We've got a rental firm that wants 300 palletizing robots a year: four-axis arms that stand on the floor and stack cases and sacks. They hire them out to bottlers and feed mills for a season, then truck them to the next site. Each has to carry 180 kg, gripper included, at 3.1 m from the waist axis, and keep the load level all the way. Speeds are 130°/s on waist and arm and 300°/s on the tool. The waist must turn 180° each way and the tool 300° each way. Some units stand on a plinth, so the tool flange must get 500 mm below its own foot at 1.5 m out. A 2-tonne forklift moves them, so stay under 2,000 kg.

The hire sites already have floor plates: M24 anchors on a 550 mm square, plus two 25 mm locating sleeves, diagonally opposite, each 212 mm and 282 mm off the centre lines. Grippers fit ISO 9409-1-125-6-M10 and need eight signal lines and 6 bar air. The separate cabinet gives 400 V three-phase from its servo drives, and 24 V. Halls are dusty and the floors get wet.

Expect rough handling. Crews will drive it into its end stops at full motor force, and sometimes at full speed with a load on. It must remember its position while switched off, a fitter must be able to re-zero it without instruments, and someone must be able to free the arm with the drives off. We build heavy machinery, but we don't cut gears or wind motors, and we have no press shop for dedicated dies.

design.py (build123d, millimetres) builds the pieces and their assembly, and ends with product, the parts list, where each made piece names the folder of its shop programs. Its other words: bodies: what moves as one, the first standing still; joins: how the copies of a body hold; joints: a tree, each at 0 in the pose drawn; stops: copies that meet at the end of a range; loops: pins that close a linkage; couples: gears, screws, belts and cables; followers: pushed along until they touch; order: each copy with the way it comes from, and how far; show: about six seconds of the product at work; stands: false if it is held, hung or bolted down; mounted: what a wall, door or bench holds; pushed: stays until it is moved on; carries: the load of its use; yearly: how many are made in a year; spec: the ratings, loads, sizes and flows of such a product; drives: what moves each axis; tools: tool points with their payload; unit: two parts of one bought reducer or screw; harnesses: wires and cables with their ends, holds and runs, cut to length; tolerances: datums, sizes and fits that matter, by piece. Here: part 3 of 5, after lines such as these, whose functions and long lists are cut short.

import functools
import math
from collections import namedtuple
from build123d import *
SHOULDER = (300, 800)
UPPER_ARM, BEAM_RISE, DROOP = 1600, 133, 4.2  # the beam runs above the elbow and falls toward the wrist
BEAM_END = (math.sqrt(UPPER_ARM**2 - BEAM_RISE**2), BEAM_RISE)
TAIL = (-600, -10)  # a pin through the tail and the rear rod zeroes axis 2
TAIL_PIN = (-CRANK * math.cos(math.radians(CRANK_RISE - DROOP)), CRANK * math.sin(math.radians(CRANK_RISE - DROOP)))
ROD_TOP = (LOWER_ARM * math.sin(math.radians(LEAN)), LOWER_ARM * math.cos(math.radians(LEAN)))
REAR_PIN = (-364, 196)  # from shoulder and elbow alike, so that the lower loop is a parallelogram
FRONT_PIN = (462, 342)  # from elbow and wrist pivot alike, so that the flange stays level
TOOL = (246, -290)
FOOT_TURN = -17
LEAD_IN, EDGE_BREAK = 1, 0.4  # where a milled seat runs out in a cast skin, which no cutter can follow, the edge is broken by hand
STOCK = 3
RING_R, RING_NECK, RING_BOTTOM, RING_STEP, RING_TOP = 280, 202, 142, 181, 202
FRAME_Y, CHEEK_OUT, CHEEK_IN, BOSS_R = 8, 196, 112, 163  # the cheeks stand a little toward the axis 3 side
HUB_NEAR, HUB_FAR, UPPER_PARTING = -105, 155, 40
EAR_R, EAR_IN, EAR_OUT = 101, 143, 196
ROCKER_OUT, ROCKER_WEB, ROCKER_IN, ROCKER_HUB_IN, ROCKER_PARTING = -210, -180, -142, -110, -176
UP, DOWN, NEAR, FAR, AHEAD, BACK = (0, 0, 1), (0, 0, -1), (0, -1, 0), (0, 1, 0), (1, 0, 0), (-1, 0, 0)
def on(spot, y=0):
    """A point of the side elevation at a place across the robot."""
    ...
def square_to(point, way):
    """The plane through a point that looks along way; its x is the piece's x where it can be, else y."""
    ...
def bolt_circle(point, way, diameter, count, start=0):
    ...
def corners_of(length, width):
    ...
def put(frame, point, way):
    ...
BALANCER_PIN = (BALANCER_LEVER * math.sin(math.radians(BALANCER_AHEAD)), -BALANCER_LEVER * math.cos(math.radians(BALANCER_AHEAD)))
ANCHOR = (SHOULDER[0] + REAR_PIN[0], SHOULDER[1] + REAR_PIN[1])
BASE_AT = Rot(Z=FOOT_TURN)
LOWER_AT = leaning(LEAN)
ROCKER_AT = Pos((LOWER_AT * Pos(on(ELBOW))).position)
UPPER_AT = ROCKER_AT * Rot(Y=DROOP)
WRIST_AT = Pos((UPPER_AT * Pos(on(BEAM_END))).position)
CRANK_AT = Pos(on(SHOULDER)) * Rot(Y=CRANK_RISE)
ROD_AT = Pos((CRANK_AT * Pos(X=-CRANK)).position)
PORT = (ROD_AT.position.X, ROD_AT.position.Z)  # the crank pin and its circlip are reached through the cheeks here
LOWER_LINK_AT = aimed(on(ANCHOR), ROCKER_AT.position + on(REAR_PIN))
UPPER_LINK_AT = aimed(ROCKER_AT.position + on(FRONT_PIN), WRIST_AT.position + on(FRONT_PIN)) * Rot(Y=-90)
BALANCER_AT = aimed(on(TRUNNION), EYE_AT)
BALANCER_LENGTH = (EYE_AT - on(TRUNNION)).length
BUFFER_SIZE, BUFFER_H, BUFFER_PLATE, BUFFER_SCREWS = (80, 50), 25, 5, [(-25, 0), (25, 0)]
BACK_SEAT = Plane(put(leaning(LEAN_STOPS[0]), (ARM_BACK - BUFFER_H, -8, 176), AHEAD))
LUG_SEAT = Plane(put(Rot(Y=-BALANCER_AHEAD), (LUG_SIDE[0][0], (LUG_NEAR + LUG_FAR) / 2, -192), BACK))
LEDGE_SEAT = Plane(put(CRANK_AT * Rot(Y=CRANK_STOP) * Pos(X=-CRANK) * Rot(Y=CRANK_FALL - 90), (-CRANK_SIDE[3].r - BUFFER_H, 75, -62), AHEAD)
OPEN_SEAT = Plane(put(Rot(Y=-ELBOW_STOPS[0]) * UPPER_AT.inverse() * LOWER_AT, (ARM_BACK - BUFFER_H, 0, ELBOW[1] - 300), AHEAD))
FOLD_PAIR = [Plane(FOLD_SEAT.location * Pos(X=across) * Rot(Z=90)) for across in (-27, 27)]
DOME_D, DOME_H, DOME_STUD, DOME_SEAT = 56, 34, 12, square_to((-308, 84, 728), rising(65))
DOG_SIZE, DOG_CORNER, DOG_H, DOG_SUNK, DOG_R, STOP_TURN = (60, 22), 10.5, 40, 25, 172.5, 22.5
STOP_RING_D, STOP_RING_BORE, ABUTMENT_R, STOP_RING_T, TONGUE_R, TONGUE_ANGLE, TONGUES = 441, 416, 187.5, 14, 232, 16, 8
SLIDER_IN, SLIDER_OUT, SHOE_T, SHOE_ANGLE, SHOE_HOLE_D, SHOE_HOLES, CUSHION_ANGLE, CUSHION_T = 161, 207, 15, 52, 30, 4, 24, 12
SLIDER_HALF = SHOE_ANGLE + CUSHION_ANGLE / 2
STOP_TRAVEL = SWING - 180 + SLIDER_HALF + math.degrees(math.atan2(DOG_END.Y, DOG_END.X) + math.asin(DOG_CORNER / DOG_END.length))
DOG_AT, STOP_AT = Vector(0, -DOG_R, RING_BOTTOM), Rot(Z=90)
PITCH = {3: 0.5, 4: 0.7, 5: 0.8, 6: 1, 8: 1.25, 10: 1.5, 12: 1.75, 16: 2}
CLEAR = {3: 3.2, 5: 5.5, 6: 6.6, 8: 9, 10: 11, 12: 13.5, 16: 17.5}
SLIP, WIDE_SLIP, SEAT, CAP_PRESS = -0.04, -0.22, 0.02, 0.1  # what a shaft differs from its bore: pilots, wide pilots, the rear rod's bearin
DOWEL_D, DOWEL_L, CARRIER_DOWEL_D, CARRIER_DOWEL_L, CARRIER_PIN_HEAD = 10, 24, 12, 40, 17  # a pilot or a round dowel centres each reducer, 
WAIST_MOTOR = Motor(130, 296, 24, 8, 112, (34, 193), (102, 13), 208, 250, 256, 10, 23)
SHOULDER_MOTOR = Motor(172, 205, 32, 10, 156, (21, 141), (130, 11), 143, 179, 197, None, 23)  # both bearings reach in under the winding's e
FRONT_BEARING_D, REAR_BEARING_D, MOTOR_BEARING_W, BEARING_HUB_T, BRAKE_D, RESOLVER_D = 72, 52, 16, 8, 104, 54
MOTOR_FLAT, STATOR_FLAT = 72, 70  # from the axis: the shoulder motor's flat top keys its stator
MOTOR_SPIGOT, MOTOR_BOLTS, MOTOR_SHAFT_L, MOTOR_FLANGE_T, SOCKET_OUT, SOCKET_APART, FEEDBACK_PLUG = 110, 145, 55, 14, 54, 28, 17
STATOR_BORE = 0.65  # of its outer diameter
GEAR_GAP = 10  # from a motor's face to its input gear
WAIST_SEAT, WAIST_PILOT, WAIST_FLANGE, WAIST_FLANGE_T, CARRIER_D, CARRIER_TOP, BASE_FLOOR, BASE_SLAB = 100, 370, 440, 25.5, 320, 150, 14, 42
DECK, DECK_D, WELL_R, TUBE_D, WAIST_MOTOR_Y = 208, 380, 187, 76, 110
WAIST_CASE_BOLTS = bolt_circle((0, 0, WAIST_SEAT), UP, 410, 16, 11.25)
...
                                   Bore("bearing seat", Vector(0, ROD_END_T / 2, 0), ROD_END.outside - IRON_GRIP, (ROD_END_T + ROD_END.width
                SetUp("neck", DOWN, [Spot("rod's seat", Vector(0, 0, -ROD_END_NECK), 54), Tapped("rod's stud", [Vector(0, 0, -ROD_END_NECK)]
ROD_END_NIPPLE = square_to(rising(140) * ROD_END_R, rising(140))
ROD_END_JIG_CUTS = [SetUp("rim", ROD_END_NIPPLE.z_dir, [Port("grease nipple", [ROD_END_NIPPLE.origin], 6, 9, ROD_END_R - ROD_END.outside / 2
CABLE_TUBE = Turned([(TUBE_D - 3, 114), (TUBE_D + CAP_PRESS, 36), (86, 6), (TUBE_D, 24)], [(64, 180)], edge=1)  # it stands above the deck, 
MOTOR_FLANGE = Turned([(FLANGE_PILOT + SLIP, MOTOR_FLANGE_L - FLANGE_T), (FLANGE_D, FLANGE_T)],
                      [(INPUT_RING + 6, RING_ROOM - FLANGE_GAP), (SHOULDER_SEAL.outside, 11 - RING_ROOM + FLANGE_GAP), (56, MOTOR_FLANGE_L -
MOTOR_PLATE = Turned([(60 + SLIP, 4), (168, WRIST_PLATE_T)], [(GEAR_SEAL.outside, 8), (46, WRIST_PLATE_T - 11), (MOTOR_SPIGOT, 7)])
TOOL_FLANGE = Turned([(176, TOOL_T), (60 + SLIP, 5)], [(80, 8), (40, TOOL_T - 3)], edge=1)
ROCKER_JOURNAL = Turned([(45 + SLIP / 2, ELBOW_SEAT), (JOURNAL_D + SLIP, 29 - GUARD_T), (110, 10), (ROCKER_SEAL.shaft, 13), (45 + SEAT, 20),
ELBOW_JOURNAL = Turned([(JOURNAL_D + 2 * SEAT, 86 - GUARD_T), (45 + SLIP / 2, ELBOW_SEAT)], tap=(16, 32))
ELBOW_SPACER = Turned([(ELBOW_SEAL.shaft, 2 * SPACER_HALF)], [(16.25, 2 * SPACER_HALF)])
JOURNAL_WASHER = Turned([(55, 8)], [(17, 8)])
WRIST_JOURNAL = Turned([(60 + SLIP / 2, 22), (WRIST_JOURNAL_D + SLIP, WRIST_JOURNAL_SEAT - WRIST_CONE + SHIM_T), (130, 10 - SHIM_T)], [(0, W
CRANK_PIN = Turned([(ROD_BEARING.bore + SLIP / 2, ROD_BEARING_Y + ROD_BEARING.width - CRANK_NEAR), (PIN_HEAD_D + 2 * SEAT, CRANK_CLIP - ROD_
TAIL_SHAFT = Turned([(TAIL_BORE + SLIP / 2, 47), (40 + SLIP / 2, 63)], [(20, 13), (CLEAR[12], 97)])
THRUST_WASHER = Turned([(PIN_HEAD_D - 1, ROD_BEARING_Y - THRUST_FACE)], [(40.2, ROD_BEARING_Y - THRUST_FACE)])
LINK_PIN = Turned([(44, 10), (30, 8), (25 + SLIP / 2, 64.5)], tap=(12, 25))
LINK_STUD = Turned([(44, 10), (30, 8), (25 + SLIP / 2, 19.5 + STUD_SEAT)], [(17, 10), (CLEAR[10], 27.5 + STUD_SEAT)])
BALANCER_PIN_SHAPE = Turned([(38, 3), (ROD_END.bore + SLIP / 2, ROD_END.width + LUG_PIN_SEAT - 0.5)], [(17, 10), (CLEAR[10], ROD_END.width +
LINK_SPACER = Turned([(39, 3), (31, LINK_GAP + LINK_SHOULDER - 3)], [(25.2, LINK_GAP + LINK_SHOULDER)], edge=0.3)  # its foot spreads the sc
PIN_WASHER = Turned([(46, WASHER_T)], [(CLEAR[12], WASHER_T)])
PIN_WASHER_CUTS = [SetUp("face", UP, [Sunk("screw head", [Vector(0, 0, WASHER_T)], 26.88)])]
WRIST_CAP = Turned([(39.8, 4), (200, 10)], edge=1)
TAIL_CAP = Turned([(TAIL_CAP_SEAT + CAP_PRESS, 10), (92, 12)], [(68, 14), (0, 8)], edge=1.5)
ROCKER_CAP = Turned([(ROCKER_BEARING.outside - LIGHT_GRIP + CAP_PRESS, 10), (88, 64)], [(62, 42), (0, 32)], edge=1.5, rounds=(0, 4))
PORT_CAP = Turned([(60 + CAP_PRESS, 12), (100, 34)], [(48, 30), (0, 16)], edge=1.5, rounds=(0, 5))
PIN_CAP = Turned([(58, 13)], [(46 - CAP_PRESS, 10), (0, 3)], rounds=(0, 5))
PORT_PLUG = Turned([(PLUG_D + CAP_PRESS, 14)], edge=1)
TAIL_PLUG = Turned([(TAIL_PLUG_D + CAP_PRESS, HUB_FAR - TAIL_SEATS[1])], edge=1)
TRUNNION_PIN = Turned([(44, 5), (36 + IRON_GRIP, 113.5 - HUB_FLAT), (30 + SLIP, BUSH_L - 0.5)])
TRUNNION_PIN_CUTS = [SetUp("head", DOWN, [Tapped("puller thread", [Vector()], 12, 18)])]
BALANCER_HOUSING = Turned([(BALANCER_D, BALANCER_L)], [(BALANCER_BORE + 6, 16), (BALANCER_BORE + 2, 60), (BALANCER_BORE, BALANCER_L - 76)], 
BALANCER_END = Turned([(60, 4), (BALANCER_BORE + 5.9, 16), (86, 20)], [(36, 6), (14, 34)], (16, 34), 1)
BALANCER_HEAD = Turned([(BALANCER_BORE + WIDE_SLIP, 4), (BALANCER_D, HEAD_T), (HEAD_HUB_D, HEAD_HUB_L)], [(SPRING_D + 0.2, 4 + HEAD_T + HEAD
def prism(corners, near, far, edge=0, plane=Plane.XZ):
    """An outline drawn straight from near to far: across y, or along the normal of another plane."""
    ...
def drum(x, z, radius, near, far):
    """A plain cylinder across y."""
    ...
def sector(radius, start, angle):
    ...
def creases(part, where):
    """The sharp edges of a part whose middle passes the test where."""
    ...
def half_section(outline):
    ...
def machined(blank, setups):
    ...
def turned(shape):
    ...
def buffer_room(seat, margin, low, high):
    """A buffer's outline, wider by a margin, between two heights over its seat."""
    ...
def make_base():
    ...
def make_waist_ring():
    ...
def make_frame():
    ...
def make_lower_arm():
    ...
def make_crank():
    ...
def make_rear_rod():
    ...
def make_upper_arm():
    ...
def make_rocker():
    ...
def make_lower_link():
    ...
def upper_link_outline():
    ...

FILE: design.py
def upper_link_plan():
    (a, b), (c, d), step, over = *UPPER_LINK_STEPS, UPPER_LINK_STEP, UPPER_LINK_H
    return [(-over, 0, 1), (c, 0, STEP_BLEND), (d, step, STEP_BLEND), (UPPER_ARM + over, step, 1), (UPPER_ARM + over, LINK_T + step, 1),
            (b, LINK_T + step, STEP_BLEND), (a, LINK_T, STEP_BLEND), (-over, LINK_T, 1)]


def make_upper_link():
    with BuildPart() as link:
        extrude(Plane.XZ * upper_link_outline(), 50, both=True)
        add(prism(upper_link_plan(), -80, 80, plane=Plane.XY), mode=Mode.INTERSECT)
        chamfer(creases(link.part, lambda p: True), EDGE_BREAK)
        add(machined(link.part, UPPER_LINK_CUTS), mode=Mode.REPLACE)
        chamfer(creases(link.part, lambda p: abs(p.Y - LINK_T) < 0.01 and (p - LINK_ZERO - Vector(0, LINK_T, 0)).length < ZERO_SEAT_D / 2 + 0.1), EDGE_BREAK)
    return link.part


def rod_end_outline():
    with BuildSketch() as outline:
        Circle(ROD_END_R)
        Rectangle(ROD_END_W, ROD_END_NECK + STOCK, align=(Align.CENTER, Align.MAX))
        fillet(outline.vertices().filter_by(lambda v: -ROD_END_R < v.Y < -1), 20)
        Circle(ROD_END.outside / 2 - 6, mode=Mode.SUBTRACT)
    return outline.sketch


def rod_end_blank():
    with BuildPart() as eye:
        extrude(Plane.XZ * rod_end_outline(), ROD_END_T / 2, both=True)
    return eye.part


def make_rod_end_head():
    return machined(rod_end_blank(), ROD_END_CUTS + ROD_END_JIG_CUTS)


# ---------------------------------------------------------------- turned pieces
def make_cable_tube():
    return turned(CABLE_TUBE)


def make_motor_flange():
    return machined(turned(MOTOR_FLANGE), MOTOR_FLANGE_CUTS)


def make_motor_plate():
    return machined(turned(MOTOR_PLATE), MOTOR_PLATE_CUTS)


def make_tool_flange():
    return machined(turned(TOOL_FLANGE), TOOL_FLANGE_CUTS)


def make_rocker_journal():
    return machined(turned(ROCKER_JOURNAL), ROCKER_JOURNAL_CUTS)


def make_elbow_journal():
    return turned(ELBOW_JOURNAL)


def make_journal_washer():
    return turned(JOURNAL_WASHER)


def make_wrist_journal():
    return machined(turned(WRIST_JOURNAL), WRIST_JOURNAL_CUTS + WRIST_GREASE_CUTS)


def make_crank_pin():
    return turned(CRANK_PIN)


def make_tail_shaft():
    return turned(TAIL_SHAFT)


def make_elbow_spacer():
    return turned(ELBOW_SPACER)


def make_thrust_washer():
    return turned(THRUST_WASHER)


def make_link_pin():
    return turned(LINK_PIN)


def make_link_stud():
    return turned(LINK_STUD)


def make_balancer_pin():
    return turned(BALANCER_PIN_SHAPE)


def make_link_spacer():
    return turned(LINK_SPACER)


def make_pin_washer():
    return machined(turned(PIN_WASHER), PIN_WASHER_CUTS)


def make_wrist_cap():
    return machined(turned(WRIST_CAP), WRIST_CAP_CUTS)


def make_tail_cap():
    return turned(TAIL_CAP)


def make_rocker_cap():
    return turned(ROCKER_CAP)


def make_port_cap():
    return turned(PORT_CAP)


def make_tail_plug():
    return turned(TAIL_PLUG)


def make_port_plug():
    return turned(PORT_PLUG)


def make_trunnion_pin():
    return machined(turned(TRUNNION_PIN), TRUNNION_PIN_CUTS)


def make_balancer_housing():
    return machined(turned(BALANCER_HOUSING), BALANCER_HOUSING_CUTS)


def make_balancer_end():
    return turned(BALANCER_END)


def make_balancer_head():
    return machined(turned(BALANCER_HEAD), BALANCER_HEAD_CUTS)


def make_pin_cap():
    return turned(PIN_CAP)


# ---------------------------------------------------------------- sheet pieces and the board, all
def cover_plate(cover, holes=(), cutout=None):
    with BuildPart() as plate:
        with BuildSketch():
            RectangleRounded(cover.length, cover.width, cover.radius)
            for spot, d in [*[(spot, CLEAR[5]) for spot in cover.screws], *holes]:
                with Locations(spot):
                    Circle(d / 2, mode=Mode.SUBTRACT)
            if cutout:
                with Locations(cutout[0]):
                    RectangleRounded(*cutout[1], 2, mode=Mode.SUBTRACT)
        extrude(amount=cover.thickness)
    return plate.part


def connector_plate_blank():
    return cover_plate(CONNECTOR_PLATE, [((SIGNAL_SOCKET_X, 0), 16.2), ((TOOL_SOCKET_X, 0), 16.2), ((AIR_X, 0), AIR_THREAD + 0.2), ((POST_X, 0), CLEAR[5]), (PLATE_WEEP, 4)],
                       ((POWER_SOCKET_X, 0), POWER_CUTOUT))


def make_connector_plate():
    return machined(connector_plate_blank(), CONNECTOR_PLATE_CUTS)


def front_cover_blank():
    return cover_plate(FRONT_COVER, [(spot, CLEAR[5]) for spot in GUIDE_SCREWS], (BATTERY_AT, BATTERY_CUTOUT))


def make_front_cover():
    return machined(front_cover_blank(), FRONT_COVER_CUTS)


def make_button_panel():
    return cover_plate(BUTTON_PANEL, [(spot, 7.2) for spot in BUTTONS])


def make_arm_cover():
    return cover_plate(ARM_COVER)


def make_wrist_cover():
    return cover_plate(WRIST_COVER, [(WRIST_TOOL_SOCKET, 16.2), (WRIST_AIR, AIR_THREAD + 0.2)])


def make_journal_shim():
    with BuildPart() as shim:
        with BuildSketch():
            Circle(65)
            Circle(WRIST_JOURNAL_D / 2 + 1, mode=Mode.SUBTRACT)
            with PolarLocations(WRIST_JOURNAL_BOLTS / 2, 6):
                Circle(CLEAR[8] / 2, mode=Mode.SUBTRACT)
        extrude(amount=SHIM_T)
    return shim.part


def make_rocker_shim():
    with BuildPart() as shim:
        with BuildSketch():
            Circle(ROCKER_BEARING.bore / 2 - 0.5)
            Circle(CLEAR[16] / 2, mode=Mode.SUBTRACT)
        extrude(amount=SHIM_T)
    return shim.part


def make_stop_ring():
    """It lies still on the reducer's case, keyed to the pedestal by its tongues, with 2 mm of room to all that is left as cast."""
    way = SLIDER_HALF + STOP_TRAVEL
    with BuildPart() as ring:
        with BuildSketch():
            Circle(STOP_RING_D / 2)
            with PolarLocations(0, TONGUES, FOOT_TURN + STOP_TURN):
                add(sector(TONGUE_R, -TONGUE_ANGLE / 2, TONGUE_ANGLE))
            Circle(ABUTMENT_R, mode=Mode.SUBTRACT)
            add(sector(STOP_RING_BORE / 2, -way, 2 * way), mode=Mode.SUBTRACT)
        extrude(amount=STOP_RING_T)
    return ring.part


def make_stop_shoe():
    pitch = (SHOE_ANGLE - 6) / SHOE_HOLES
    with BuildPart() as shoe:
        with BuildSketch():
            add(sector(SLIDER_OUT, -SHOE_ANGLE / 2, SHOE_ANGLE))
            Circle(SLIDER_IN, mode=Mode.SUBTRACT)
            with PolarLocations((SLIDER_IN + SLIDER_OUT) / 2, SHOE_HOLES, pitch * (1 - SHOE_HOLES) / 2, pitch * SHOE_HOLES):
                Circle(SHOE_HOLE_D / 2, mode=Mode.SUBTRACT)
        extrude(amount=SHOE_T)
    return shoe.part


def make_stop_buffer():
    with BuildPart() as cushion:
        with BuildSketch():
            add(sector(RING_NECK - 1, -CUSHION_ANGLE / 2, CUSHION_ANGLE))
            Circle(SLIDER_IN + 2, mode=Mode.SUBTRACT)
        extrude(amount=CUSHION_T)
    return cushion.part


def dog_blank():
    with BuildPart() as blank:
        with BuildSketch():
            RectangleRounded(*DOG_SIZE, DOG_CORNER)
        extrude(amount=DOG_H)
    return blank.part


def make_stop_dog():
    return machined(dog_blank(), DOG_CUTS)


def box_blank():
    with BuildPart() as blank:
        Box(*BOX_SIZE, BOX_H, align=(Align.CENTER, Align.CENTER, Align.MIN))
    return blank.part


def make_board_box():
    return machined(box_blank(), BOX_CUTS)


def make_box_gasket():
    with BuildPart() as gasket:
        with BuildSketch():
            Rectangle(*BOX_SIZE)
            RectangleRounded(*BOX_ROOM, BOX_CORNER, mode=Mode.SUBTRACT)
            with Locations(*corners_of(*BOX_SCREWS)):
                Circle(CLEAR[5] / 2, mode=Mode.SUBTRACT)
        extrude(amount=GASKET_T)
    return gasket.part


def tie_slots(spot, angle=0):
    """Two slots with the bridge between them that a cable tie goes round."""
    with BuildSketch() as slots:
        with Locations(Location(spot, angle)):
            with GridLocations(TIE_BRIDGE, 1, 2, 1):
                SlotOverall(*TIE_SLOT, rotation=90)
    return slots.sketch

def make_mast():
    """Holds the trunk above the waist, and is the back of the board's box. x across, y up, z forward."""
    t = MAST_T
    with BuildPart() as mast:
        with BuildSketch(Plane.YZ) as section:
            Polygon((0, 0), (MAST_H, 0), (MAST_H, t), (t, t), (t, MAST_FOOT), (0, MAST_FOOT), align=None)
            fillet(section.vertices().filter_by(lambda v: (v.X, v.Y) == (t, t)), t)
            fillet(section.vertices().filter_by(lambda v: (v.X, v.Y) == (0, 0)), 2 * t)
        extrude(amount=MAST_W / 2, both=True)
        with Locations(*[(x, BOARD_UP + y, 0) for x, y in corners_of(*BOARD_HOLES)]):
            Cylinder(STANDOFF_D / 2, 3 * t, mode=Mode.SUBTRACT)
        add([drum(x, z, CLEAR[6] / 2, 0, t) for x, z in MAST_SCREWS], mode=Mode.SUBTRACT)
        with BuildSketch():
            add([tie_slots(spot) for spot in MAST_TIES.values()])
            with Locations(*[(x, BOARD_UP + y) for x, y in corners_of(*BOX_SCREWS)]):
                Circle(CLEAR[5] / 2)
            with Locations(SWIVEL_ON):
                Circle(AIR_THREAD / 2 + 0.1)
        extrude(amount=t, mode=Mode.SUBTRACT)
    return mast.part


def make_cable_guide():
    """Leads the wrist's cables past the balancer's rod to axis 2. It lies on the front cover, with the same axes."""
    t, (low, high), root = GUIDE_T, GUIDE_FOOT, GUIDE_BLADE[0]
    side = Plane((GUIDE_Y + t, 0, 0), x_dir=UP, z_dir=(-1, 0, 0))
    with BuildPart() as guide:
        with BuildSketch(Plane.XZ.offset(-high)) as bend:
            Polygon((GUIDE_Y, t), (GUIDE_Y, root[0]), (GUIDE_Y + t, root[0]), (GUIDE_Y + t, 0), (GUIDE_Y + 4 * t, 0), (GUIDE_Y + 4 * t, t), align=None)
            fillet(bend.vertices().filter_by(lambda v: (v.X, v.Y) == (GUIDE_Y + t, 0)), t)
            fillet(bend.vertices().filter_by(lambda v: (v.X, v.Y) == (GUIDE_Y, t)), 2 * t)
        extrude(amount=high - root[1])
        with BuildSketch():
            Polygon((GUIDE_Y + 4 * t, low), (GUIDE_Y + GUIDE_W, low), (GUIDE_Y + GUIDE_W, high), (GUIDE_Y + 4 * t, high), align=None)
            with Locations(*GUIDE_SCREWS):
                Circle(CLEAR[5] / 2, mode=Mode.SUBTRACT)
        extrude(amount=t)
        with BuildSketch(side):
            Polygon(*GUIDE_BLADE[::-1], align=None)
            add([tie_slots(spot, 45) for spot in GUIDE_TIES], mode=Mode.SUBTRACT)
        extrude(amount=t, dir=side.z_dir)
    return guide.part


def make_measuring_board():
    with BuildPart() as board:
        with BuildSketch():
            Rectangle(*BOARD_SIZE)
            with Locations(*corners_of(*BOARD_HOLES)):
                Circle(CLEAR[3] / 2, mode=Mode.SUBTRACT)
        extrude(amount=BOARD_T)
    return board.part


# ---------------------------------------------------------------- bought parts
def sleeve(bore, outside, z0, z1):
    return spun([(bore / 2, z0), (outside / 2, z0), (outside / 2, z1), (bore / 2, z1)])


def spun(outline):
    with BuildPart() as part:
        revolve(half_section(outline), Axis.Z)
    return part.part


def pins(spots, d, z0, z1):
    """Upright cylinders, for the holes of bought units."""
    return [Solid.make_cylinder(d / 2, abs(z1 - z0), Plane((spot.X, spot.Y, min(z0, z1)))) for spot in spots]


def ring_of(diameter, count, start=0):
    return bolt_circle((0, 0, 0), UP, diameter, count, start)


def threads(spots, d, z0, z1):
    return [{"male": False, "d": d, "pitch": PITCH[d], "from": [spot.X, spot.Y, z0], "to": [spot.X, spot.Y, z1]} for spot in spots]


def hexagon(flats, z0, z1, bore=0):
    with BuildPart() as part:
        with BuildSketch(Plane.XY.offset(z0)):
            RegularPolygon(flats / 2, 6, major_radius=False)
            if bore:
                Circle(bore / 2, mode=Mode.SUBTRACT)
        extrude(amount=z1 - z0)
    return part.part


@functools.cache
def screw(standard, d, length):
    r, key = d / 2, {3: 2.5, 5: 4, 6: 5, 8: 6, 10: 8, 12: 10, 16: 14}[d]
    cap = {3: 5.5, 5: 8.5, 6: 10, 8: 13, 10: 16, 12: 18, 16: 24}[d] / 2
    head = {"ISO4762": [(r, 0), (cap, 0), (cap, 0.9 * d), (cap - 0.1 * d, d)], "ISO7380": [(r, 0), (0.95 * d, 0), (0.86 * d, 0.22 * d), (0.4 * d, 0.55 * d)],
            "ISO10642": [(r, -0.62 * d), (1.12 * d, 0)]}[standard]
    top = head[-1][1]
    with BuildPart() as part:
        add(spun([(0, -length), (0.85 * r, -length), (r, 0.15 * r - length), *head, (0, top)]))
        add(hexagon(key if standard == "ISO4762" else 0.7 * key, top - 0.45 * d, top), mode=Mode.SUBTRACT)
    return part.part


def raceway(bearing):
    """Where a bearing's inner ring with its rollers meets the outer ring. A tapered one takes its load on the inner ring's top face."""
    middle, w = (bearing.bore + bearing.outside) / 4, bearing.width
    if bearing.taper:
        return [(middle - bearing.taper + 2, 0), (middle + bearing.taper + 2, w)]
    return [(middle - 1, 0), (middle + 2, w / 4), (middle + 2, 3 * w / 4), (middle - 1, w)]


@functools.cache
def inner_ring(bearing):
    r, w = bearing.bore / 2, bearing.width
    return spun([(r, 0.6), (r + 0.6, 0), *[(race - 0.02, z) for race, z in raceway(bearing)], (r + 0.6, w), (r, w - 0.6)])


@functools.cache
def outer_ring(bearing):
    r, w = bearing.outside / 2, bearing.width
    return spun([(r - 0.6, 0), (r, 0.6), (r, w - 0.6), (r - 0.6, w), *raceway(bearing)[::-1]])


def circlip(groove, inside, thickness):
    with BuildPart() as clip:
        revolve(half_section([(inside / 2, 0), (groove / 2, 0), (groove / 2, thickness), (inside / 2, thickness)]), Axis.Z, 325)
    return clip.part


def o_ring(bore, cord):
    with BuildPart() as ring:
        Torus((bore + cord) / 2, cord / 2)
    return ring.part


def shaft_seal(seal):
    """Its lip is drawn as it lies free, a little inside the shaft. The lubricant is on the open side, at z = 0."""
    lip, r, w = seal.shaft / 2 - 0.3, seal.outside / 2, seal.width
    return spun([(lip + 1.3, 1), (lip + 2.8, 1), (lip + 2.8, w - 2), (r - 1.5, w - 2), (r - 1.5, 0), (r, 0), (r, w), (lip + 1.3, w), (lip, 2.5)])


def end_cover():
    r, w = END_COVER.outside / 2, END_COVER.width
    return spun([(0, 0), (r, 0), (r, w), (r - 2, w), (r - 2, 2), (0, 2)])


def sealing_disc():
    """Clamped against the cone; its rim runs on the cup."""
    r, rim, t = ELBOW_BEARING.bore / 2 + 0.05, ELBOW_BEARING.outside / 2 - 1, GUARD_T
    return spun([(r, 0), (29, 0), (31, 1.7), (rim - t, 1.7), (rim - t, 0.03), (rim, 0.03), (rim, 1.7 + t), (31 - t / 2, 1.7 + t), (29 - t / 2, t), (r, t)])


def diamond_pin(d, length, head):
    """A round shank from z = 0, and a head that bears on two lands. It is relieved along x, which points at the pilot or dowel that centres the piece."""
    r, land = d / 2, d / 16
    with BuildPart() as pin:
        with BuildSketch():
            Circle(r + SEAT / 2)
        extrude(amount=length - head)
        with BuildSketch(Plane.XY.offset(length - head)):
            Polygon((land, -r), (0.7 * r, 0), (land, r), (-land, r), (-0.7 * r, 0), (-land, -r), align=None)
            Circle(r + SLIP / 4, mode=Mode.INTERSECT)
        extrude(amount=head)
        add(spun([(0, 0), (r + SEAT, 0), (r + SEAT, length - LEAD_IN), (r - LEAD_IN, length), (0, length)]), mode=Mode.INTERSECT)
    return pin.part


def grease_nipple():
    with BuildPart() as nipple:
        add([sleeve(0, 6, -6, 0), hexagon(7, 0, 3)])
        add(spun([(0, 1), (2.5, 3), (0, 3)]), mode=Mode.SUBTRACT)
    return nipple.part


def taper_plug():
    with BuildPart() as plug:
        add(sleeve(0, 10, -PLUG_L, 0))
        add(hexagon(5, -4, 0), mode=Mode.SUBTRACT)
    return plug.part


def drain_pipe():
    return spun([(3, -PLUG_L), (5, -PLUG_L), (5, 0), (7, 0), (7, DRAIN_L), (5, DRAIN_L), (5, DRAIN_L - PLUG_L - 2), (3, DRAIN_L - PLUG_L - 2)])


def buffer():
    spots = [Vector(spot) for spot in BUFFER_SCREWS]
    with BuildPart() as pad:
        add(buffer_room(Plane.XY, 0, 0, BUFFER_H))
        chamfer(pad.faces().sort_by(Axis.Z)[-1].edges(), 1.5)
        add(pins(spots, CLEAR[6], 0, BUFFER_PLATE) + pins(spots, 11, BUFFER_PLATE, BUFFER_H), mode=Mode.SUBTRACT)
    return pad.part


def domed_buffer():
    r = DOME_D / 2
    with BuildPart() as dome:
        with BuildSketch(Plane.XZ):
            with BuildLine():
                Polyline((0, DOME_H), (0, -DOME_STUD), (4, -DOME_STUD), (4, 0), (r, 0), (r, DOME_H - r))
                RadiusArc((r, DOME_H - r), (0, DOME_H), -r)
            make_face()
        revolve(axis=Axis.Z)
    return dome.part


def gas_spring_tube():
    """z = 0 is its foot. The jacket is part of the rear chamber, whose valve lies in the stud; that of the front chamber lies in the guide."""
    length, r, bore, rod = SPRING_END - SPRING_SEAT, SPRING_D / 2, SPRING_BORE / 2, PUSH_ROD_D / 2 + 0.03
    guide, out, jacket = length - SPRING_GUIDE, SPRING_HOME + SPRING_PISTON + SPRING_STROKE, JACKET_D / 2
    return spun([(0, -SPRING_STUD), (8, -SPRING_STUD), (8, 0), (jacket, 0), (jacket, JACKET_L), (r, JACKET_L), (r, length - 1), (r - 1, length), (rod, length), (rod, guide), (bore - 1, guide), (bore - 1, out),
                 (bore, out), (bore, SPRING_HOME), (bore - 2, SPRING_HOME), (bore - 2, 24), (r, 24), (r, JACKET_L - 16), (jacket - 8, JACKET_L - 16), (jacket - 8, 18), (0, 18)])


def gas_spring_rod():
    r, piston, tip = PUSH_ROD_D / 2, SPRING_BORE / 2 - 0.05, PUSH_ROD_L + SPRING_STUD
    return spun([(0, 0), (piston, 0), (piston, SPRING_PISTON), (r, SPRING_PISTON), (r, PUSH_ROD_L), (8, PUSH_ROD_L), (8, tip), (0, tip)])


WAIST_PORT = square_to(WAIST_DRAIN, AHEAD)
WRIST_FILLER = Plane(put(Rot(Z=180 / WRIST_CASE_SCREWS), (WRIST_CASE_D / 2, 0, -198), AHEAD))
WRIST_DRAIN = square_to((0, 0, TOOL[1] + TOOL_T + 6), DOWN)  # reached through the tool flange


def oil_port(mouth, depth):
    return Solid.make_cylinder(5, depth, mouth.offset(-depth))


def stator_stack(motor, z0, z1):
    with BuildPart() as stack:
        add(sleeve(0, motor.stator_d, z0, z1))
        if motor.stator_d / 2 > STATOR_FLAT:
            split(bisect_by=Plane.XZ.offset(-STATOR_FLAT))
    return stack.part


def motor_room(motor):
    """Inside a motor: front bearing, stator, rear bearing, brake and resolver."""
    (start, end), (coil_d, coil_l), front, brake = motor.stack, motor.coils, MOTOR_BEARING_W + 3, motor.bearing + MOTOR_BEARING_W
    with BuildPart() as room:
        add([sleeve(0, coil_d + 3, start - coil_l - 2, start), stator_stack(motor, start, end + coil_l + 2)])
        add([sleeve(0, FRONT_BEARING_D + 2 * BEARING_HUB_T, 0, front), sleeve(0, REAR_BEARING_D + 2 * BEARING_HUB_T, motor.bearing, brake)], mode=Mode.SUBTRACT)
        add([sleeve(0, motor.shaft + 2, -6, 2), sleeve(0, FRONT_BEARING_D, 2, front), sleeve(0, REAR_BEARING_D, motor.bearing, brake),
             sleeve(0, BRAKE_D, brake, motor.brake_to), sleeve(0, RESOLVER_D, motor.brake_to, motor.brake_to + 19)])
    return room.part


def square_motor_case(motor):
    bolts = ring_of(MOTOR_BOLTS, 4, 45)
    with BuildPart() as case:
        with BuildSketch():
            Rectangle(motor.size, motor.size)
            Circle(82.5, mode=Mode.INTERSECT)
        extrude(amount=motor.cap_from)
        add(pins(ring_of(165, 4, 45), 42, MOTOR_FLANGE_T, motor.cap_from), mode=Mode.SUBTRACT)
        add([sleeve(0, MOTOR_SPIGOT + SLIP, -6, 0), sleeve(0, 84, motor.cap_from, motor.length)])
        with Locations(Rot(Z=motor.sockets) * Pos(Z=motor.cap_from + 20)):
            with Locations((30, 0, -2)):
                Box(28, 54, 36)
            for side, d in ((-1, motor.power_plug), (1, FEEDBACK_PLUG)):
                with Locations((SOCKET_OUT - 6, side * SOCKET_APART / 2, 0)):
                    Cylinder(d / 2, 12, rotation=(0, 90, 0))
        add([motor_room(motor), *pins(bolts, CLEAR[motor.screw], 0, MOTOR_FLANGE_T)], mode=Mode.SUBTRACT)
    return case.part


SHIELD_L = 48


def shoulder_motor_shield():
    with BuildPart() as shield:
        add([sleeve(0, SHOULDER_MOTOR.size + 4, 0, SHIELD_L), sleeve(0, MOTOR_SPIGOT + SLIP, -6, 0)])
        add([motor_room(SHOULDER_MOTOR), *pins(ring_of(MOTOR_BOLTS, 4, 45), 10, 0, 20)], mode=Mode.SUBTRACT)
    return shield.part


def shoulder_motor_section(ribs):
    with BuildSketch() as section:
        Circle(SHOULDER_MOTOR.size / 2)
        if ribs:
            with PolarLocations(SHOULDER_MOTOR.size / 2, ribs, -72, 324, endpoint=True):
                Rectangle(12, 5, mode=Mode.SUBTRACT)
        with Locations((0, MOTOR_FLAT + 20)):
            Rectangle(200, 40, mode=Mode.SUBTRACT)
    return section.sketch


def shoulder_motor_body():
    with BuildPart() as body:
        extrude(Pos(Z=SHIELD_L) * shoulder_motor_section(44), SHOULDER_MOTOR.cap_from - SHIELD_L)
        add(motor_room(SHOULDER_MOTOR), mode=Mode.SUBTRACT)
    return body.part


def shoulder_motor_cover():
    start, end = SHOULDER_MOTOR.cap_from, SHOULDER_MOTOR.length
    with BuildPart() as cover:
        extrude(Pos(Z=start) * shoulder_motor_section(0), end - start)
        add(drum(0, end - 26, 23, -106, -80))  # terminal cap; the leads run on in the smooth rib underneath
        add(sleeve(0, SHOULDER_MOTOR.size, 0, start), mode=Mode.SUBTRACT)
        add(sleeve(74, 86, end, end + 3))
        add(sleeve(0, 40, end - 5, end), mode=Mode.SUBTRACT)
    return cover.part


def motor_stator(motor):
    (start, end), (coil_d, coil_l), bore = motor.stack, motor.coils, motor.stator_d * STATOR_BORE
    with BuildPart() as stator:
        add([stator_stack(motor, start, end), sleeve(bore + 6, coil_d, start - coil_l, end + coil_l)])
        add(sleeve(0, bore, start, end), mode=Mode.SUBTRACT)
    return stator.part


def shaft_key(motor):
    return Solid.make_box(6, 8, 40, Plane((motor.shaft / 2 - 3, -4, -GEAR_GAP - 40)))


def motor_rotor(motor):
    """Shaft with key, magnets and both ball bearings."""
    r, magnets, (start, end) = motor.shaft / 2, motor.stator_d * STATOR_BORE / 2 - 0.8, motor.stack
    front, rear, back = FRONT_BEARING_D / 2 - 0.03, REAR_BEARING_D / 2 - 0.03, motor.bearing + MOTOR_BEARING_W - 0.1
    with BuildPart() as rotor:
        add(spun([(0, -MOTOR_SHAFT_L), (r, -MOTOR_SHAFT_L), (r, 2.1), (front, 2.1), (front, 18), (20, 18), (20, start), (magnets, start), (magnets, end), (16, end),
                  (16, motor.bearing), (rear, motor.bearing), (rear, back), (10, back), (10, motor.brake_to + 17), (0, motor.brake_to + 17)]))
        add(shaft_key(motor))
        add(sleeve(0, 8, -MOTOR_SHAFT_L, 20 - MOTOR_SHAFT_L), mode=Mode.SUBTRACT)
    return rotor.part


def motor_brake(motor):
    return sleeve(21, BRAKE_D, motor.bearing + MOTOR_BEARING_W, motor.brake_to - 1)


def motor_resolver(motor):
    return sleeve(21, RESOLVER_D, motor.brake_to + 1, motor.brake_to + 17)


def input_gear(motor, d, length):
    """A reducer's input gear, in its motor's coordinates."""
    with BuildPart() as gear:
        seat = -MOTOR_SHAFT_L - 14
        add(spun([(motor.shaft / 2, -GEAR_GAP), (motor.shaft / 2, -MOTOR_SHAFT_L), (4.5, -MOTOR_SHAFT_L), (4.5, seat), (8, seat), (8, -length), (d / 2, -length), (d / 2, -GEAR_GAP)]))
        add(shaft_key(motor), mode=Mode.SUBTRACT)
    return gear.part


def seal_groove(pilot, z):
    """For an O-ring of 3 mm cord, squeezed by a fifth."""
    return sleeve(pilot - 4.8, pilot + 1, z - 2, z + 2)


def waist_reducer_case():
    top, r = WAIST_SEAT + WAIST_FLANGE_T, (CARRIER_D + SLIP) / 2
    pilot = (WAIST_PILOT + WIDE_SLIP) / 2
    with BuildPart() as case:
        add(spun([(r + 0.03, 50), (178, 50), (178, 85), (pilot, 85), (pilot, WAIST_SEAT), (WAIST_FLANGE / 2, WAIST_SEAT), (WAIST_FLANGE / 2, top),
                  (r + 0.03, top), (r + 0.03, 112), (r - 11.97, 100), (r - 11.97, 74), (r + 0.03, 62)]))
        add([seal_groove(WAIST_PILOT, 92), *pins(WAIST_CASE_BOLTS, CLEAR[12], WAIST_SEAT, top), oil_port(WAIST_PORT, 32)], mode=Mode.SUBTRACT)
        add(pins(WAIST_CASE_BOLTS, 20, top - SUNK_HEAD, top), mode=Mode.SUBTRACT)
    return case.part


def waist_reducer_carrier():
    r = (CARRIER_D + SLIP) / 2
    with BuildPart() as carrier:
        add(spun([(40, 48), (r, 48), (r, 62), (r - 12, 74), (r - 12, 100), (r, 112), (r, CARRIER_TOP), (40, CARRIER_TOP)]))
        add([*pins(CARRIER_BOLTS, 16, CARRIER_TOP - 36, CARRIER_TOP), *pins([Vector(0, WAIST_MOTOR_Y)], 42, 110, CARRIER_TOP), *pins(WAIST_OIL, 10, 120, CARRIER_TOP),
             *pins([WAIST_DOWEL], DOWEL_D, CARRIER_TOP - DOWEL_L / 2, CARRIER_TOP)], mode=Mode.SUBTRACT)
        for spot, bore in [(Vector(0, WAIST_MOTOR_Y), INPUT_RING), *[(way, OIL_WAY_RING) for way in WAIST_OIL]]:
            with Locations((spot.X, spot.Y, CARRIER_TOP)):
                add(sleeve(bore - 2, bore + 6, -RING_ROOM, 0), mode=Mode.SUBTRACT)
    return carrier.part


def shoulder_reducer_case():
    """z = 0 is the face that the arm or crank is screwed to; z runs out toward the motor."""
    r, inside, end = (CASE_D + WIDE_SLIP) / 2, SHOULDER_CARRIER / 2 + 0.03, REDUCER_L - CASE_PILOT_L - 8
    bolts = ring_of(CASE_BOLTS, CASE_SCREWS, 7.5)
    with BuildPart() as case:
        add(spun([(0, -CASE_PILOT_L), (r, -CASE_PILOT_L), (r, 0), (CASE_FLANGE / 2, 0), (CASE_FLANGE / 2, CASE_FLANGE_T), (r, CASE_FLANGE_T), (r, end), (inside, end),
                  (inside, 60), (inside - 12, 48), (inside - 12, 2), (inside, -10), (inside, 6 - CASE_PILOT_L), (0, 6 - CASE_PILOT_L)]))
        add(pins(ring_of(180, 6), 70, -CASE_PILOT_L, 0), mode=Mode.SUBTRACT)  # open to the hub's oil ports
        add([seal_groove(CASE_D, -8), *pins(bolts, CLEAR[10], 0, CASE_FLANGE_T), *pins([Vector(CASE_BOLTS / 2, 0)], DOWEL_D, 0, DOWEL_L / 2 + 1)], mode=Mode.SUBTRACT)
        add(pins(bolts, 17, CASE_FLANGE_T - 11, CASE_FLANGE_T), mode=Mode.SUBTRACT)
    return case.part


def shoulder_reducer_carrier():
    r, face = SHOULDER_CARRIER / 2, REDUCER_L - CASE_PILOT_L
    floor = face - 5 - FLANGE_GAP
    with BuildPart() as carrier:
        add(spun([(25, 7 - CASE_PILOT_L), (r, 7 - CASE_PILOT_L), (r, -10), (r - 12, 2), (r - 12, 48), (r, 60), (r, face), (FLANGE_PILOT / 2, face), (FLANGE_PILOT / 2, floor), (25, floor)]))
        add(pins(ring_of(FLANGE_BOLTS, FLANGE_SCREWS, 90) + SUNK_BOLTS, 12, face - 26, face) + pins(CARRIER_DOWELS, CARRIER_DOWEL_D, face - 16, face), mode=Mode.SUBTRACT)
    return carrier.part


def wrist_reducer_case():
    """The black ribbed ring; z is measured from the wrist pivot."""
    bottom, pilot = TOOL[1] + TOOL_T + 2, WRIST_PILOT / 2 - 0.02
    with BuildPart() as case:
        add(spun([(82.03, bottom), (WRIST_CASE_D / 2, bottom), (WRIST_CASE_D / 2, WRIST_SEAT), (pilot, WRIST_SEAT), (pilot, WRIST_CASE_TOP), (30, WRIST_CASE_TOP), (30, WRIST_CASE_TOP - 5),
                  (23, WRIST_CASE_TOP - 5), (23, -196), (82.03, -196), (82.03, -208), (76.03, -214), (76.03, -238), (82.03, -244)]))
        with BuildSketch(Plane.XY.offset(bottom)):
            with PolarLocations(WRIST_CASE_BOLTS / 2 + 8, WRIST_CASE_SCREWS):
                SlotOverall(32, 16)
        extrude(amount=WRIST_RIB_H, mode=Mode.SUBTRACT)
        add([*pins(ring_of(WRIST_CASE_BOLTS, WRIST_CASE_SCREWS), CLEAR[8], bottom, WRIST_SEAT), *pins(ring_of(WRIST_PLATE_BOLTS, 4), 8, WRIST_CASE_TOP - 15, WRIST_CASE_TOP),
             seal_groove(WRIST_PILOT, WRIST_SEAT + 4), sleeve(INPUT_RING - 2, INPUT_RING + 6, WRIST_CASE_TOP - RING_ROOM, WRIST_CASE_TOP), oil_port(WRIST_FILLER, 26)], mode=Mode.SUBTRACT)
    return case.part


def wrist_reducer_carrier():
    face = TOOL[1] + TOOL_T
    with BuildPart() as carrier:
        add(spun([(0, face + 6), (30, face + 6), (30, face), (82, face), (82, -244), (76, -238), (76, -214), (82, -208), (82, -197), (21, -197), (21, -252), (0, -252)]))
        add([*pins(ring_of(TOOL_BOLTS, TOOL_SCREWS, 15), 8, face, face + 16), oil_port(WRIST_DRAIN, 12)], mode=Mode.SUBTRACT)
    return carrier.part


def bulkhead(thread, flats, mouth, bore=0):
    """A socket or hose fitting that a nut holds in a panel; z = 0 is the panel's outer face."""
    with BuildPart() as part:
        add([sleeve(bore, thread, -12, 0), hexagon(flats, 0, 3, bore), sleeve(mouth - 4, mouth, 3, 11)])
    return part.part


def air_swivel():
    """z = 0 is the mast's back. The hose through the waist hangs in the leg along -y, which turns on a ball bearing."""
    bore = HOSE_BORE - 1
    with BuildPart() as elbow:
        add([sleeve(0, AIR_THREAD, -12, 0), hexagon(24, 0, 6), sleeve(0, 22, 6, SWIVEL_BACK + 12), drum(0, SWIVEL_BACK, 10, -SWIVEL_DROP, 0)])
        add([sleeve(0, bore, -12, SWIVEL_BACK - 5), sleeve(0, HOSE_D, SWIVEL_BACK - 6, SWIVEL_BACK + 6), drum(0, SWIVEL_BACK, bore / 2, -SWIVEL_DROP, 0)], mode=Mode.SUBTRACT)
    return elbow.part


def power_socket():
    length, width = POWER_CUTOUT
    with BuildPart() as socket:
        with BuildSketch(Plane.XY.offset(-14)):
            RectangleRounded(length - 0.2, width - 0.2, 2)
        extrude(amount=30)
        with Locations((0, 0, 1.5)):
            Box(length + 8, width + 16, 3)
        add(pins([Vector(spot) for spot in SOCKET_SCREWS], CLEAR[3], 0, 3), mode=Mode.SUBTRACT)
        with Locations((0, 0, 11)):
            Box(length - 4, width - 4, 10, mode=Mode.SUBTRACT)
    return socket.part


def push_button():
    with BuildPart() as button:
        add([sleeve(0, 9.5, -14, -BUTTON_PANEL.thickness), sleeve(0, 7, -BUTTON_PANEL.thickness, 3), sleeve(0, 4, 3, 8)])
        with Locations((0, 0, -16.5)):
            Box(6, 0.6, 5.2)
    return button.part


def valve_plug():
    with BuildPart() as plug:
        add(spun([(0, -12), (8, -12), (8, 0), (14, 0), (14, 4), (13, 5), (0, 5)]))
        add(hexagon(8, -2, 5), mode=Mode.SUBTRACT)
    return plug.part


def board_socket():
    """Stands on the board, and seals against the box's inside."""
    mouth = SOCKET_BODY + SOCKET_THREAD
    return spun([(0, 0), (8, 0), (8, SOCKET_BODY), (6, SOCKET_BODY), (6, mouth), (5, mouth), (5, mouth - 9), (4, mouth - 9), (4, mouth), (0, mouth)])


def battery_holder():
    """Its drawer with the cells pulls out from the front."""
    length, width = BATTERY_CUTOUT
    with BuildPart() as holder:
        with BuildSketch(Plane.XY.offset(-BATTERY_L)):
            RectangleRounded(length - 0.4, width - 0.4, 2)
        extrude(amount=BATTERY_L + 5)
        with Locations((0, 0, 1.5)):
            Box(length + 16, width + 6, 3)
        add(pins([Vector(spot) for spot in BATTERY_SCREWS], CLEAR[3], 0, 3), mode=Mode.SUBTRACT)
    return holder.part


# ---------------------------------------------------------------- places
def each(frame, spots, way, lift=0):
    return [put(frame, spot, way) * Pos(Z=lift) for spot in spots]


def sideways(point, side):
    """Looks out of the near (-1) or far (1) side, with y up."""
    return Plane(point, x_dir=(-side, 0, 0), z_dir=(0, side, 0)).location


HERE, SIDES = Location(), (-1, 1)
WAIST_MOTOR_AT = Pos(0, WAIST_MOTOR_Y, DECK)
CHEEKS = [sideways(on(SHOULDER, FRAME_Y), side) for side in SIDES]
CARRIER_PINS = [each(cheek, CARRIER_DOWELS, DOWN, 1 - CHEEK_SEAT) for cheek in CHEEKS]
FLANGES = [cheek * Pos(Z=CHEEK_SEAT + FLANGE_T - MOTOR_FLANGE_L) for cheek in CHEEKS]
MOTORS = [cheek * Pos(Z=CHEEK_SEAT + FLANGE_T) for cheek in CHEEKS]
CASES = [put(LOWER_AT, (0, ARM_HUB_Y, 0), NEAR), put(CRANK_AT, (0, CRANK_HUB_Y, 0), FAR)]
TOOL_AT = WRIST_AT * Pos(X=TOOL[0])
WRIST_MOTOR_AT = TOOL_AT * Pos(Z=WRIST_CASE_TOP + WRIST_PLATE_T)
INPUT_FLOORS = [WAIST_MOTOR_AT * Pos(Z=CARRIER_TOP - DECK - RING_ROOM), *[flange * Pos(Z=-FLANGE_GAP) for flange in FLANGES], TOOL_AT * Pos(Z=WRIST_CASE_TOP - RING_ROOM)]
ELBOW_BEARINGS = [put(UPPER_AT, (0, side * (ELBOW_FACE - ELBOW_BEARING.width), 0), (0, side, 0)) for side in SIDES]
ROCKER_RINGS = [put(UPPER_AT, (0, y + side * ROCKER_BEARING.width, 0), (0, -side, 0)) for y, side in zip(ROCKER_BEARINGS, SIDES)]
TIE_AT = put(UPPER_AT, (0, ROCKER_BEARINGS[1], 0), NEAR)
EARS = [put(UPPER_AT, on(BEAM_END), (0, side, 0)) for side in SIDES]
WRIST_CAPS = [WRIST_AT * sideways((0, side * (EAR_OUT - 4), 0), side) for side in SIDES]
ROD_EYES = [put(ROD_AT, on(eye, ROD_BEARING_Y), FAR) for eye in ((0, 0), ROD_TOP)]
TAIL_HEAD = put(UPPER_AT, on(TAIL_PIN, TAIL_SEATS[1] - 1), NEAR)
LINK_PINS = [put(HERE, on(ANCHOR, REAR_FACE), FAR), put(ROCKER_AT, on(REAR_PIN, REAR_FACE), FAR), put(ROCKER_AT, on(FRONT_PIN, NOSE_FACE), FAR), put(WRIST_AT, on(FRONT_PIN, WRIST_FACE), FAR)]
LINK_RINGS = [pin * Pos(Z=LINK_GAP + LINK_SHOULDER) for pin in LINK_PINS]
PIN_HEADS = [ring * Pos(Z=34) * Rot(X=180) for ring in LINK_RINGS]
LUG_AT = put(LOWER_AT, on(BALANCER_PIN, LUG_FACE), FAR)
WASHERS = [pin * Rot(X=180) * Pos(Z=PIN_SEAT) for pin in LINK_PINS[:2]]
PLATE_AT = put(BASE_AT, CONNECTOR_AT, AHEAD)
PANEL_AT = PLATE_AT * Pos(Z=CONNECTOR_PLATE.thickness)
COVER_AT = put(HERE, FRONT_COVER_AT, FRONT_WAY)
COVER_FACE = COVER_AT * Pos(Z=FRONT_COVER.thickness)
HATCH_AT = put(WRIST_AT, WRIST_COVER_AT, AHEAD)
HATCH_FACE = HATCH_AT * Pos(Z=WRIST_COVER.thickness)
BUTTONS_AT = put(HERE, BUTTON_PANEL_AT, BACK)
BUTTONS_FACE = BUTTONS_AT * Pos(Z=BUTTON_PANEL.thickness)
COVERS = [(PLATE_AT, CONNECTOR_PLATE), (COVER_AT, FRONT_COVER), *[(at, ARM_COVER) for at in each(LOWER_AT, ARM_COVERS, AHEAD)], (HATCH_AT, WRIST_COVER), (BUTTONS_AT, BUTTON_PANEL)]
SOCKETS = [(PANEL_AT * Pos(X=SIGNAL_SOCKET_X), CONNECTOR_PLATE), (PANEL_AT * Pos(X=TOOL_SOCKET_X), CONNECTOR_PLATE), (HATCH_FACE * Pos(WRIST_TOOL_SOCKET), WRIST_COVER)]
FITTINGS = [(PANEL_AT * Pos(X=AIR_X), CONNECTOR_PLATE), (HATCH_FACE * Pos(WRIST_AIR), WRIST_COVER)]
EARTHS = [put(BASE_AT, EARTH_AT, AHEAD), put(HERE, DECK_EARTH, UP), put(LOWER_AT, LOWER_EARTH, AHEAD), put(UPPER_AT, UPPER_EARTH, DOWN)]
MAST_ON = put(HERE, MAST_AT, AHEAD)
SWIVEL_AT = MAST_ON * Pos(SWIVEL_ON) * Rot(Y=180)
BOARD_AT = MAST_ON * Pos(0, BOARD_UP, STANDOFF_L)
BOX_AT = MAST_ON * Pos(0, BOARD_UP, MAST_T + GASKET_SET)
BUFFERS = [frame * seat.location for frame, seats in [(HERE, [BACK_SEAT, LEDGE_SEAT]), (LOWER_AT, [LUG_SEAT]), (UPPER_AT, [OPEN_SEAT, *FOLD_PAIR])] for seat in seats]
SLIDER_AT = STOP_AT * Pos(Z=WAIST_SEAT + WAIST_FLANGE_T)
ROD_END_AT = BALANCER_AT * Pos(Z=BALANCER_LENGTH)
JOURNALS = [ear * Pos(Z=EAR_OUT - WRIST_JOURNAL_L) for ear in EARS]

NIPPLES = [*each(LOWER_AT, ELBOW_NIPPLES, HEAD_WAY), put(ROCKER_AT, ROCKER_NIPPLE, ROCKER_JIG_CUTS[0].up), *[journal * Pos(Z=WRIST_JOURNAL_FLOOR) for journal in JOURNALS],
           ROD_END_AT * ROD_END_NIPPLE.location]
DRAIN_AT = BASE_AT * WAIST_PORT.location
OIL_PORTS = [DRAIN_AT * Pos(Z=DRAIN_L), *[put(frame, setup.cuts[0].spots[0], setup.up) for frame, setups in ((LOWER_AT, ARM_OIL_CUTS), (CRANK_AT, CRANK_OIL_CUTS)) for setup in setups],
             TOOL_AT * WRIST_FILLER.location, TOOL_AT * WRIST_DRAIN.location]


def copies(piece, places):
    return [place * piece for place in places]


if __name__ == "__main__":
    assembly = Compound(children=[
        BASE_AT * make_base(),  # Base-1
        BASE_AT * waist_reducer_case(),  # Waist reducer case-1
        HERE * waist_reducer_carrier(),  # Waist reducer carrier-1
        Pos(Z=92) * o_ring(WAIST_PILOT - 5, 3),  # Waist O-ring-1
        *copies(screw("ISO4762", 12, 30), each(BASE_AT, WAIST_CASE_BOLTS, UP, WAIST_FLANGE_T - SUNK_HEAD)),  # Waist case screw
        DRAIN_AT * drain_pipe(),  # Drain pipe-1
        *copies(taper_plug(), OIL_PORTS),  # Taper plug
        SLIDER_AT * make_stop_ring(),  # Stop ring-1
        *copies(make_stop_shoe(), [SLIDER_AT * Rot(Z=side * (CUSHION_ANGLE + SHOE_ANGLE) / 2) for side in SIDES]),  # Stop shoe
        SLIDER_AT * Pos(Z=(SHOE_T - CUSHION_T) / 2) * make_stop_buffer(),  # Stop buffer-1
        Pos(DOG_AT) * Pos(Z=DOG_SUNK - DOG_H) * make_stop_dog(),  # Stop dog-1
        put(Pos(DOG_AT), (0, 0, DOG_SUNK - DOG_H + 9), DOWN) * screw("ISO4762", 8, 45),  # Dog screw-1
        *copies(buffer(), BUFFERS),  # Buffer
        *copies(screw("ISO4762", 6, 14), [seat * Pos(*spot, BUFFER_PLATE) for seat in BUFFERS for spot in BUFFER_SCREWS]),  # Buffer screw
        DOME_SEAT.location * domed_buffer(),  # Rod buffer-1
        *copies(grease_nipple(), NIPPLES),  # Grease nipple
        HERE * make_waist_ring(),  # Waist ring-1
        *copies(screw("ISO4762", 16, 90), each(HERE, CARRIER_BOLTS, UP)),  # Waist ring screw
        *copies(sleeve(10.2, 16, 0, 1.5), each(HERE, WAIST_OIL, UP)),  # Oil plug washer
        *copies(screw("ISO4762", 10, 12), each(HERE, WAIST_OIL, UP, 1.5)),  # Oil plug
        *copies(o_ring(OIL_WAY_RING, 3), each(HERE, WAIST_OIL, UP, CARRIER_TOP - DECK - RING_ROOM / 2)),  # Oil way O-ring
        *copies(o_ring(INPUT_RING, 3), [floor * Pos(Z=RING_ROOM / 2) for floor in INPUT_FLOORS]),  # Input O-ring
        *copies(shaft_seal(GEAR_SEAL), [WAIST_MOTOR_AT * Pos(Z=-22), WRIST_MOTOR_AT * Pos(Z=-WRIST_PLATE_T - 3)]),  # Gear shaft seal
        *copies(shaft_seal(SHOULDER_SEAL), [flange * Pos(Z=3) for flange in FLANGES]),  # Shoulder shaft seal
        Pos(Z=DECK - 156) * make_cable_tube(),  # Cable tube-1
        Pos(TUBE_KEEPER) * sleeve(6.4, 18, 0, 1.6),  # Keeper washer-1
        Pos(TUBE_KEEPER) * Pos(Z=1.6) * screw("ISO4762", 6, 12),  # Keeper screw-1
        WAIST_MOTOR_AT * square_motor_case(WAIST_MOTOR),  # Waist motor case-1
        WAIST_MOTOR_AT * motor_stator(WAIST_MOTOR),  # Waist motor stator-1
        WAIST_MOTOR_AT * motor_rotor(WAIST_MOTOR),  # Waist motor rotor-1
        WAIST_MOTOR_AT * motor_brake(WAIST_MOTOR),  # Waist motor brake-1
        WAIST_MOTOR_AT * motor_resolver(WAIST_MOTOR),  # Waist motor resolver-1
        WAIST_MOTOR_AT * input_gear(WAIST_MOTOR, 40, 95),  # Waist input gear-1
        HERE * make_frame(),  # Frame-1
        *copies(screw("ISO4762", 12, 35), each(HERE, FRAME_BOLTS, DOWN, 9)),  # Frame screw
        put(HERE, on(PORT, -178), NEAR) * make_port_cap(),  # Port cap-1
        put(HERE, on(PORT, 193), FAR) * make_port_plug(),  # Port plug-1
        put(UPPER_AT, on(TAIL_PIN, TAIL_SEATS[1]), FAR) * make_tail_plug(),  # Tail plug-1
        Pos(FRAME_DOWEL) * Pos(Z=-DOWEL_L / 2) * sleeve(0, DOWEL_D, 0, DOWEL_L),  # Dowel-1
        *copies(diamond_pin(DOWEL_D, DOWEL_L, DOWEL_L / 2), [at * Pos(Z=-DOWEL_L / 2) for at in (*[case * Pos(X=CASE_BOLTS / 2) for case in CASES], Pos(WAIST_DOWEL) * Rot(Z=90))]),  # Diamond pin
        *copies(sleeve(0, CARRIER_DOWEL_D, 0, CARRIER_DOWEL_L), [pair[0] for pair in CARRIER_PINS]),  # Carrier dowel
        *copies(diamond_pin(CARRIER_DOWEL_D, CARRIER_DOWEL_L, CARRIER_PIN_HEAD), [pair[1] for pair in CARRIER_PINS]),  # Carrier diamond pin
        LOWER_AT * make_lower_arm(),  # Lower arm-1
        CRANK_AT * make_crank(),  # Crank-1
        *copies(shoulder_reducer_case(), CASES),  # Shoulder reducer case
        *copies(shoulder_reducer_carrier(), [cheek * Pos(Z=HUB_FACE) for cheek in CHEEKS]),  # Shoulder reducer carrier
        *copies(o_ring(CASE_D - 5, 3), [case * Pos(Z=-8) for case in CASES]),  # Shoulder O-ring
        *copies(screw("ISO4762", 10, 40), [at for case in CASES for at in each(case, ring_of(CASE_BOLTS, CASE_SCREWS, 7.5), UP, CASE_FLANGE_T - 11)]),  # Hub screw
        *copies(screw("ISO4762", 12, 30), [at for cheek in CHEEKS for at in each(cheek, SUNK_BOLTS, UP, CHEEK_SEAT - SUNK_HEAD)]),  # Carrier screw
        *copies(make_motor_flange(), FLANGES),  # Motor flange
        *copies(screw("ISO4762", 12, 55), [at for motor in MOTORS for at in each(motor, ring_of(FLANGE_BOLTS, FLANGE_SCREWS, 90), UP)]),  # Cheek screw
        *copies(shoulder_motor_shield(), MOTORS),  # Shoulder motor shield
        *copies(shoulder_motor_body(), MOTORS),  # Shoulder motor case
        *copies(shoulder_motor_cover(), MOTORS),  # Shoulder motor cover
        *copies(motor_stator(SHOULDER_MOTOR), MOTORS),  # Shoulder motor stator
        *copies(motor_rotor(SHOULDER_MOTOR), MOTORS),  # Shoulder motor rotor
        *copies(motor_brake(SHOULDER_MOTOR), MOTORS),  # Shoulder motor brake
        *copies(motor_resolver(SHOULDER_MOTOR), MOTORS),  # Shoulder motor resolver
        *copies(input_gear(SHOULDER_MOTOR, 48, 153), MOTORS),  # Shoulder input gear
        *copies(screw("ISO4762", 10, 45), [at for flange in FLANGES for at in each(flange, ring_of(MOTOR_BOLTS, 4, 45), DOWN, -11)]),  # Shoulder motor screw
        UPPER_AT * make_upper_arm(),  # Upper arm-1
        *copies(outer_ring(ELBOW_BEARING), ELBOW_BEARINGS),  # Elbow bearing cup
        *copies(inner_ring(ELBOW_BEARING), ELBOW_BEARINGS),  # Elbow bearing cone
        *copies(shaft_seal(ELBOW_SEAL), [put(UPPER_AT, (0, side * ELBOW_SEAL_Y, 0), (0, -side, 0)) for side in SIDES]),  # Elbow seal
        *copies(sealing_disc(), [at * Pos(Z=ELBOW_BEARING.width) for at in ELBOW_BEARINGS]),  # Sealing disc
        put(UPPER_AT, (0, -SPACER_HALF, 0), FAR) * make_elbow_spacer(),  # Elbow spacer-1
        put(UPPER_AT, (0, -SPACER_HALF, 0), NEAR) * make_rocker_journal(),  # Rocker journal-1
        TIE_AT * Pos(Z=-SHIM_T) * make_rocker_shim(),  # Rocker shim-1
        put(UPPER_AT, (0, HUB_FAR - 1, 0), NEAR) * make_elbow_journal(),  # Elbow journal-1
        TIE_AT * Pos(Z=35) * sleeve(0, 16, -300, 0),  # Tie rod-1
        TIE_AT * make_journal_washer(),  # Journal washer-1
        TIE_AT * Pos(Z=8) * hexagon(24, 0, 14.8, 16),  # Tie rod nut-1
        TIE_AT * Pos(Z=22.8) * hexagon(24, 0, 8, 16),  # Tie rod lock nut-1
        ROCKER_AT * make_rocker(),  # Rocker-1
        put(ROCKER_AT, (0, ROCKER_HUB_IN - ROCKER_SEAL.width - 1, 0), FAR) * shaft_seal(ROCKER_SEAL),  # Rocker seal-1
        *copies(outer_ring(ROCKER_BEARING), ROCKER_RINGS),  # Rocker bearing cup
        *copies(inner_ring(ROCKER_BEARING), ROCKER_RINGS),  # Rocker bearing cone
        put(ROCKER_AT, (0, ROCKER_OUT + 9, 0), NEAR) * make_rocker_cap(),  # Rocker cap-1
        ROD_AT * make_rear_rod(),  # Rear rod-1
        *copies(outer_ring(ROD_BEARING), ROD_EYES),  # Rod bearing outer ring
        *copies(inner_ring(ROD_BEARING), ROD_EYES),  # Rod bearing inner ring
        *copies(circlip(71, 60, 2.5), [eye * Pos(Z=ROD_BEARING.width) for eye in ROD_EYES]),  # Rod circlip
        put(ROD_AT, (0, CRANK_NEAR, 0), FAR) * make_crank_pin(),  # Crank pin-1
        *copies(make_thrust_washer(), [eye * Pos(Z=THRUST_FACE - ROD_BEARING_Y) for eye in ROD_EYES]),  # Thrust washer
        TAIL_HEAD * make_tail_shaft(),  # Tail shaft-1
        TAIL_HEAD * Pos(Z=SUNK_HEAD) * Rot(X=180) * screw("ISO4762", 12, 120),  # Tail screw-1
        *copies(make_tail_cap(), [put(UPPER_AT, on(TAIL, y - 10 * side), (0, side, 0)) for y, side in zip(TAIL_FACES, SIDES)]),  # Tail cap
        LOWER_LINK_AT * Pos(Y=REAR_FACE + LINK_GAP) * make_lower_link(),  # Lower link-1
        UPPER_LINK_AT * Pos(Y=NOSE_FACE + LINK_GAP) * make_upper_link(),  # Upper link-1
        *copies(outer_ring(LINK_BEARING), LINK_RINGS),  # Link bearing outer ring
        *copies(inner_ring(LINK_BEARING), LINK_RINGS),  # Link bearing inner ring
        *copies(circlip(49.5, 41, 1.75), [ring * Pos(Z=LINK_BEARING.width) for ring in LINK_RINGS]),  # Link circlip
        put(ROD_AT, (0, CRANK_CLIP, 0), FAR) * circlip(49.5, 41, 1.75),  # Crank circlip-1
        *copies(make_link_spacer(), LINK_PINS),  # Link spacer
        *copies(make_link_pin(), PIN_HEADS[:2]),  # Link pin
        *copies(make_link_stud(), PIN_HEADS[2:]),  # Link stud
        *copies(screw("ISO4762", 10, 60), [head * Pos(Z=10) * Rot(X=180) for head in PIN_HEADS[2:]]),  # Stud screw
        *copies(make_pin_washer(), WASHERS),  # Pin washer
        *copies(screw("ISO10642", 12, 30), [washer * Pos(Z=WASHER_T) for washer in WASHERS]),  # Lock screw
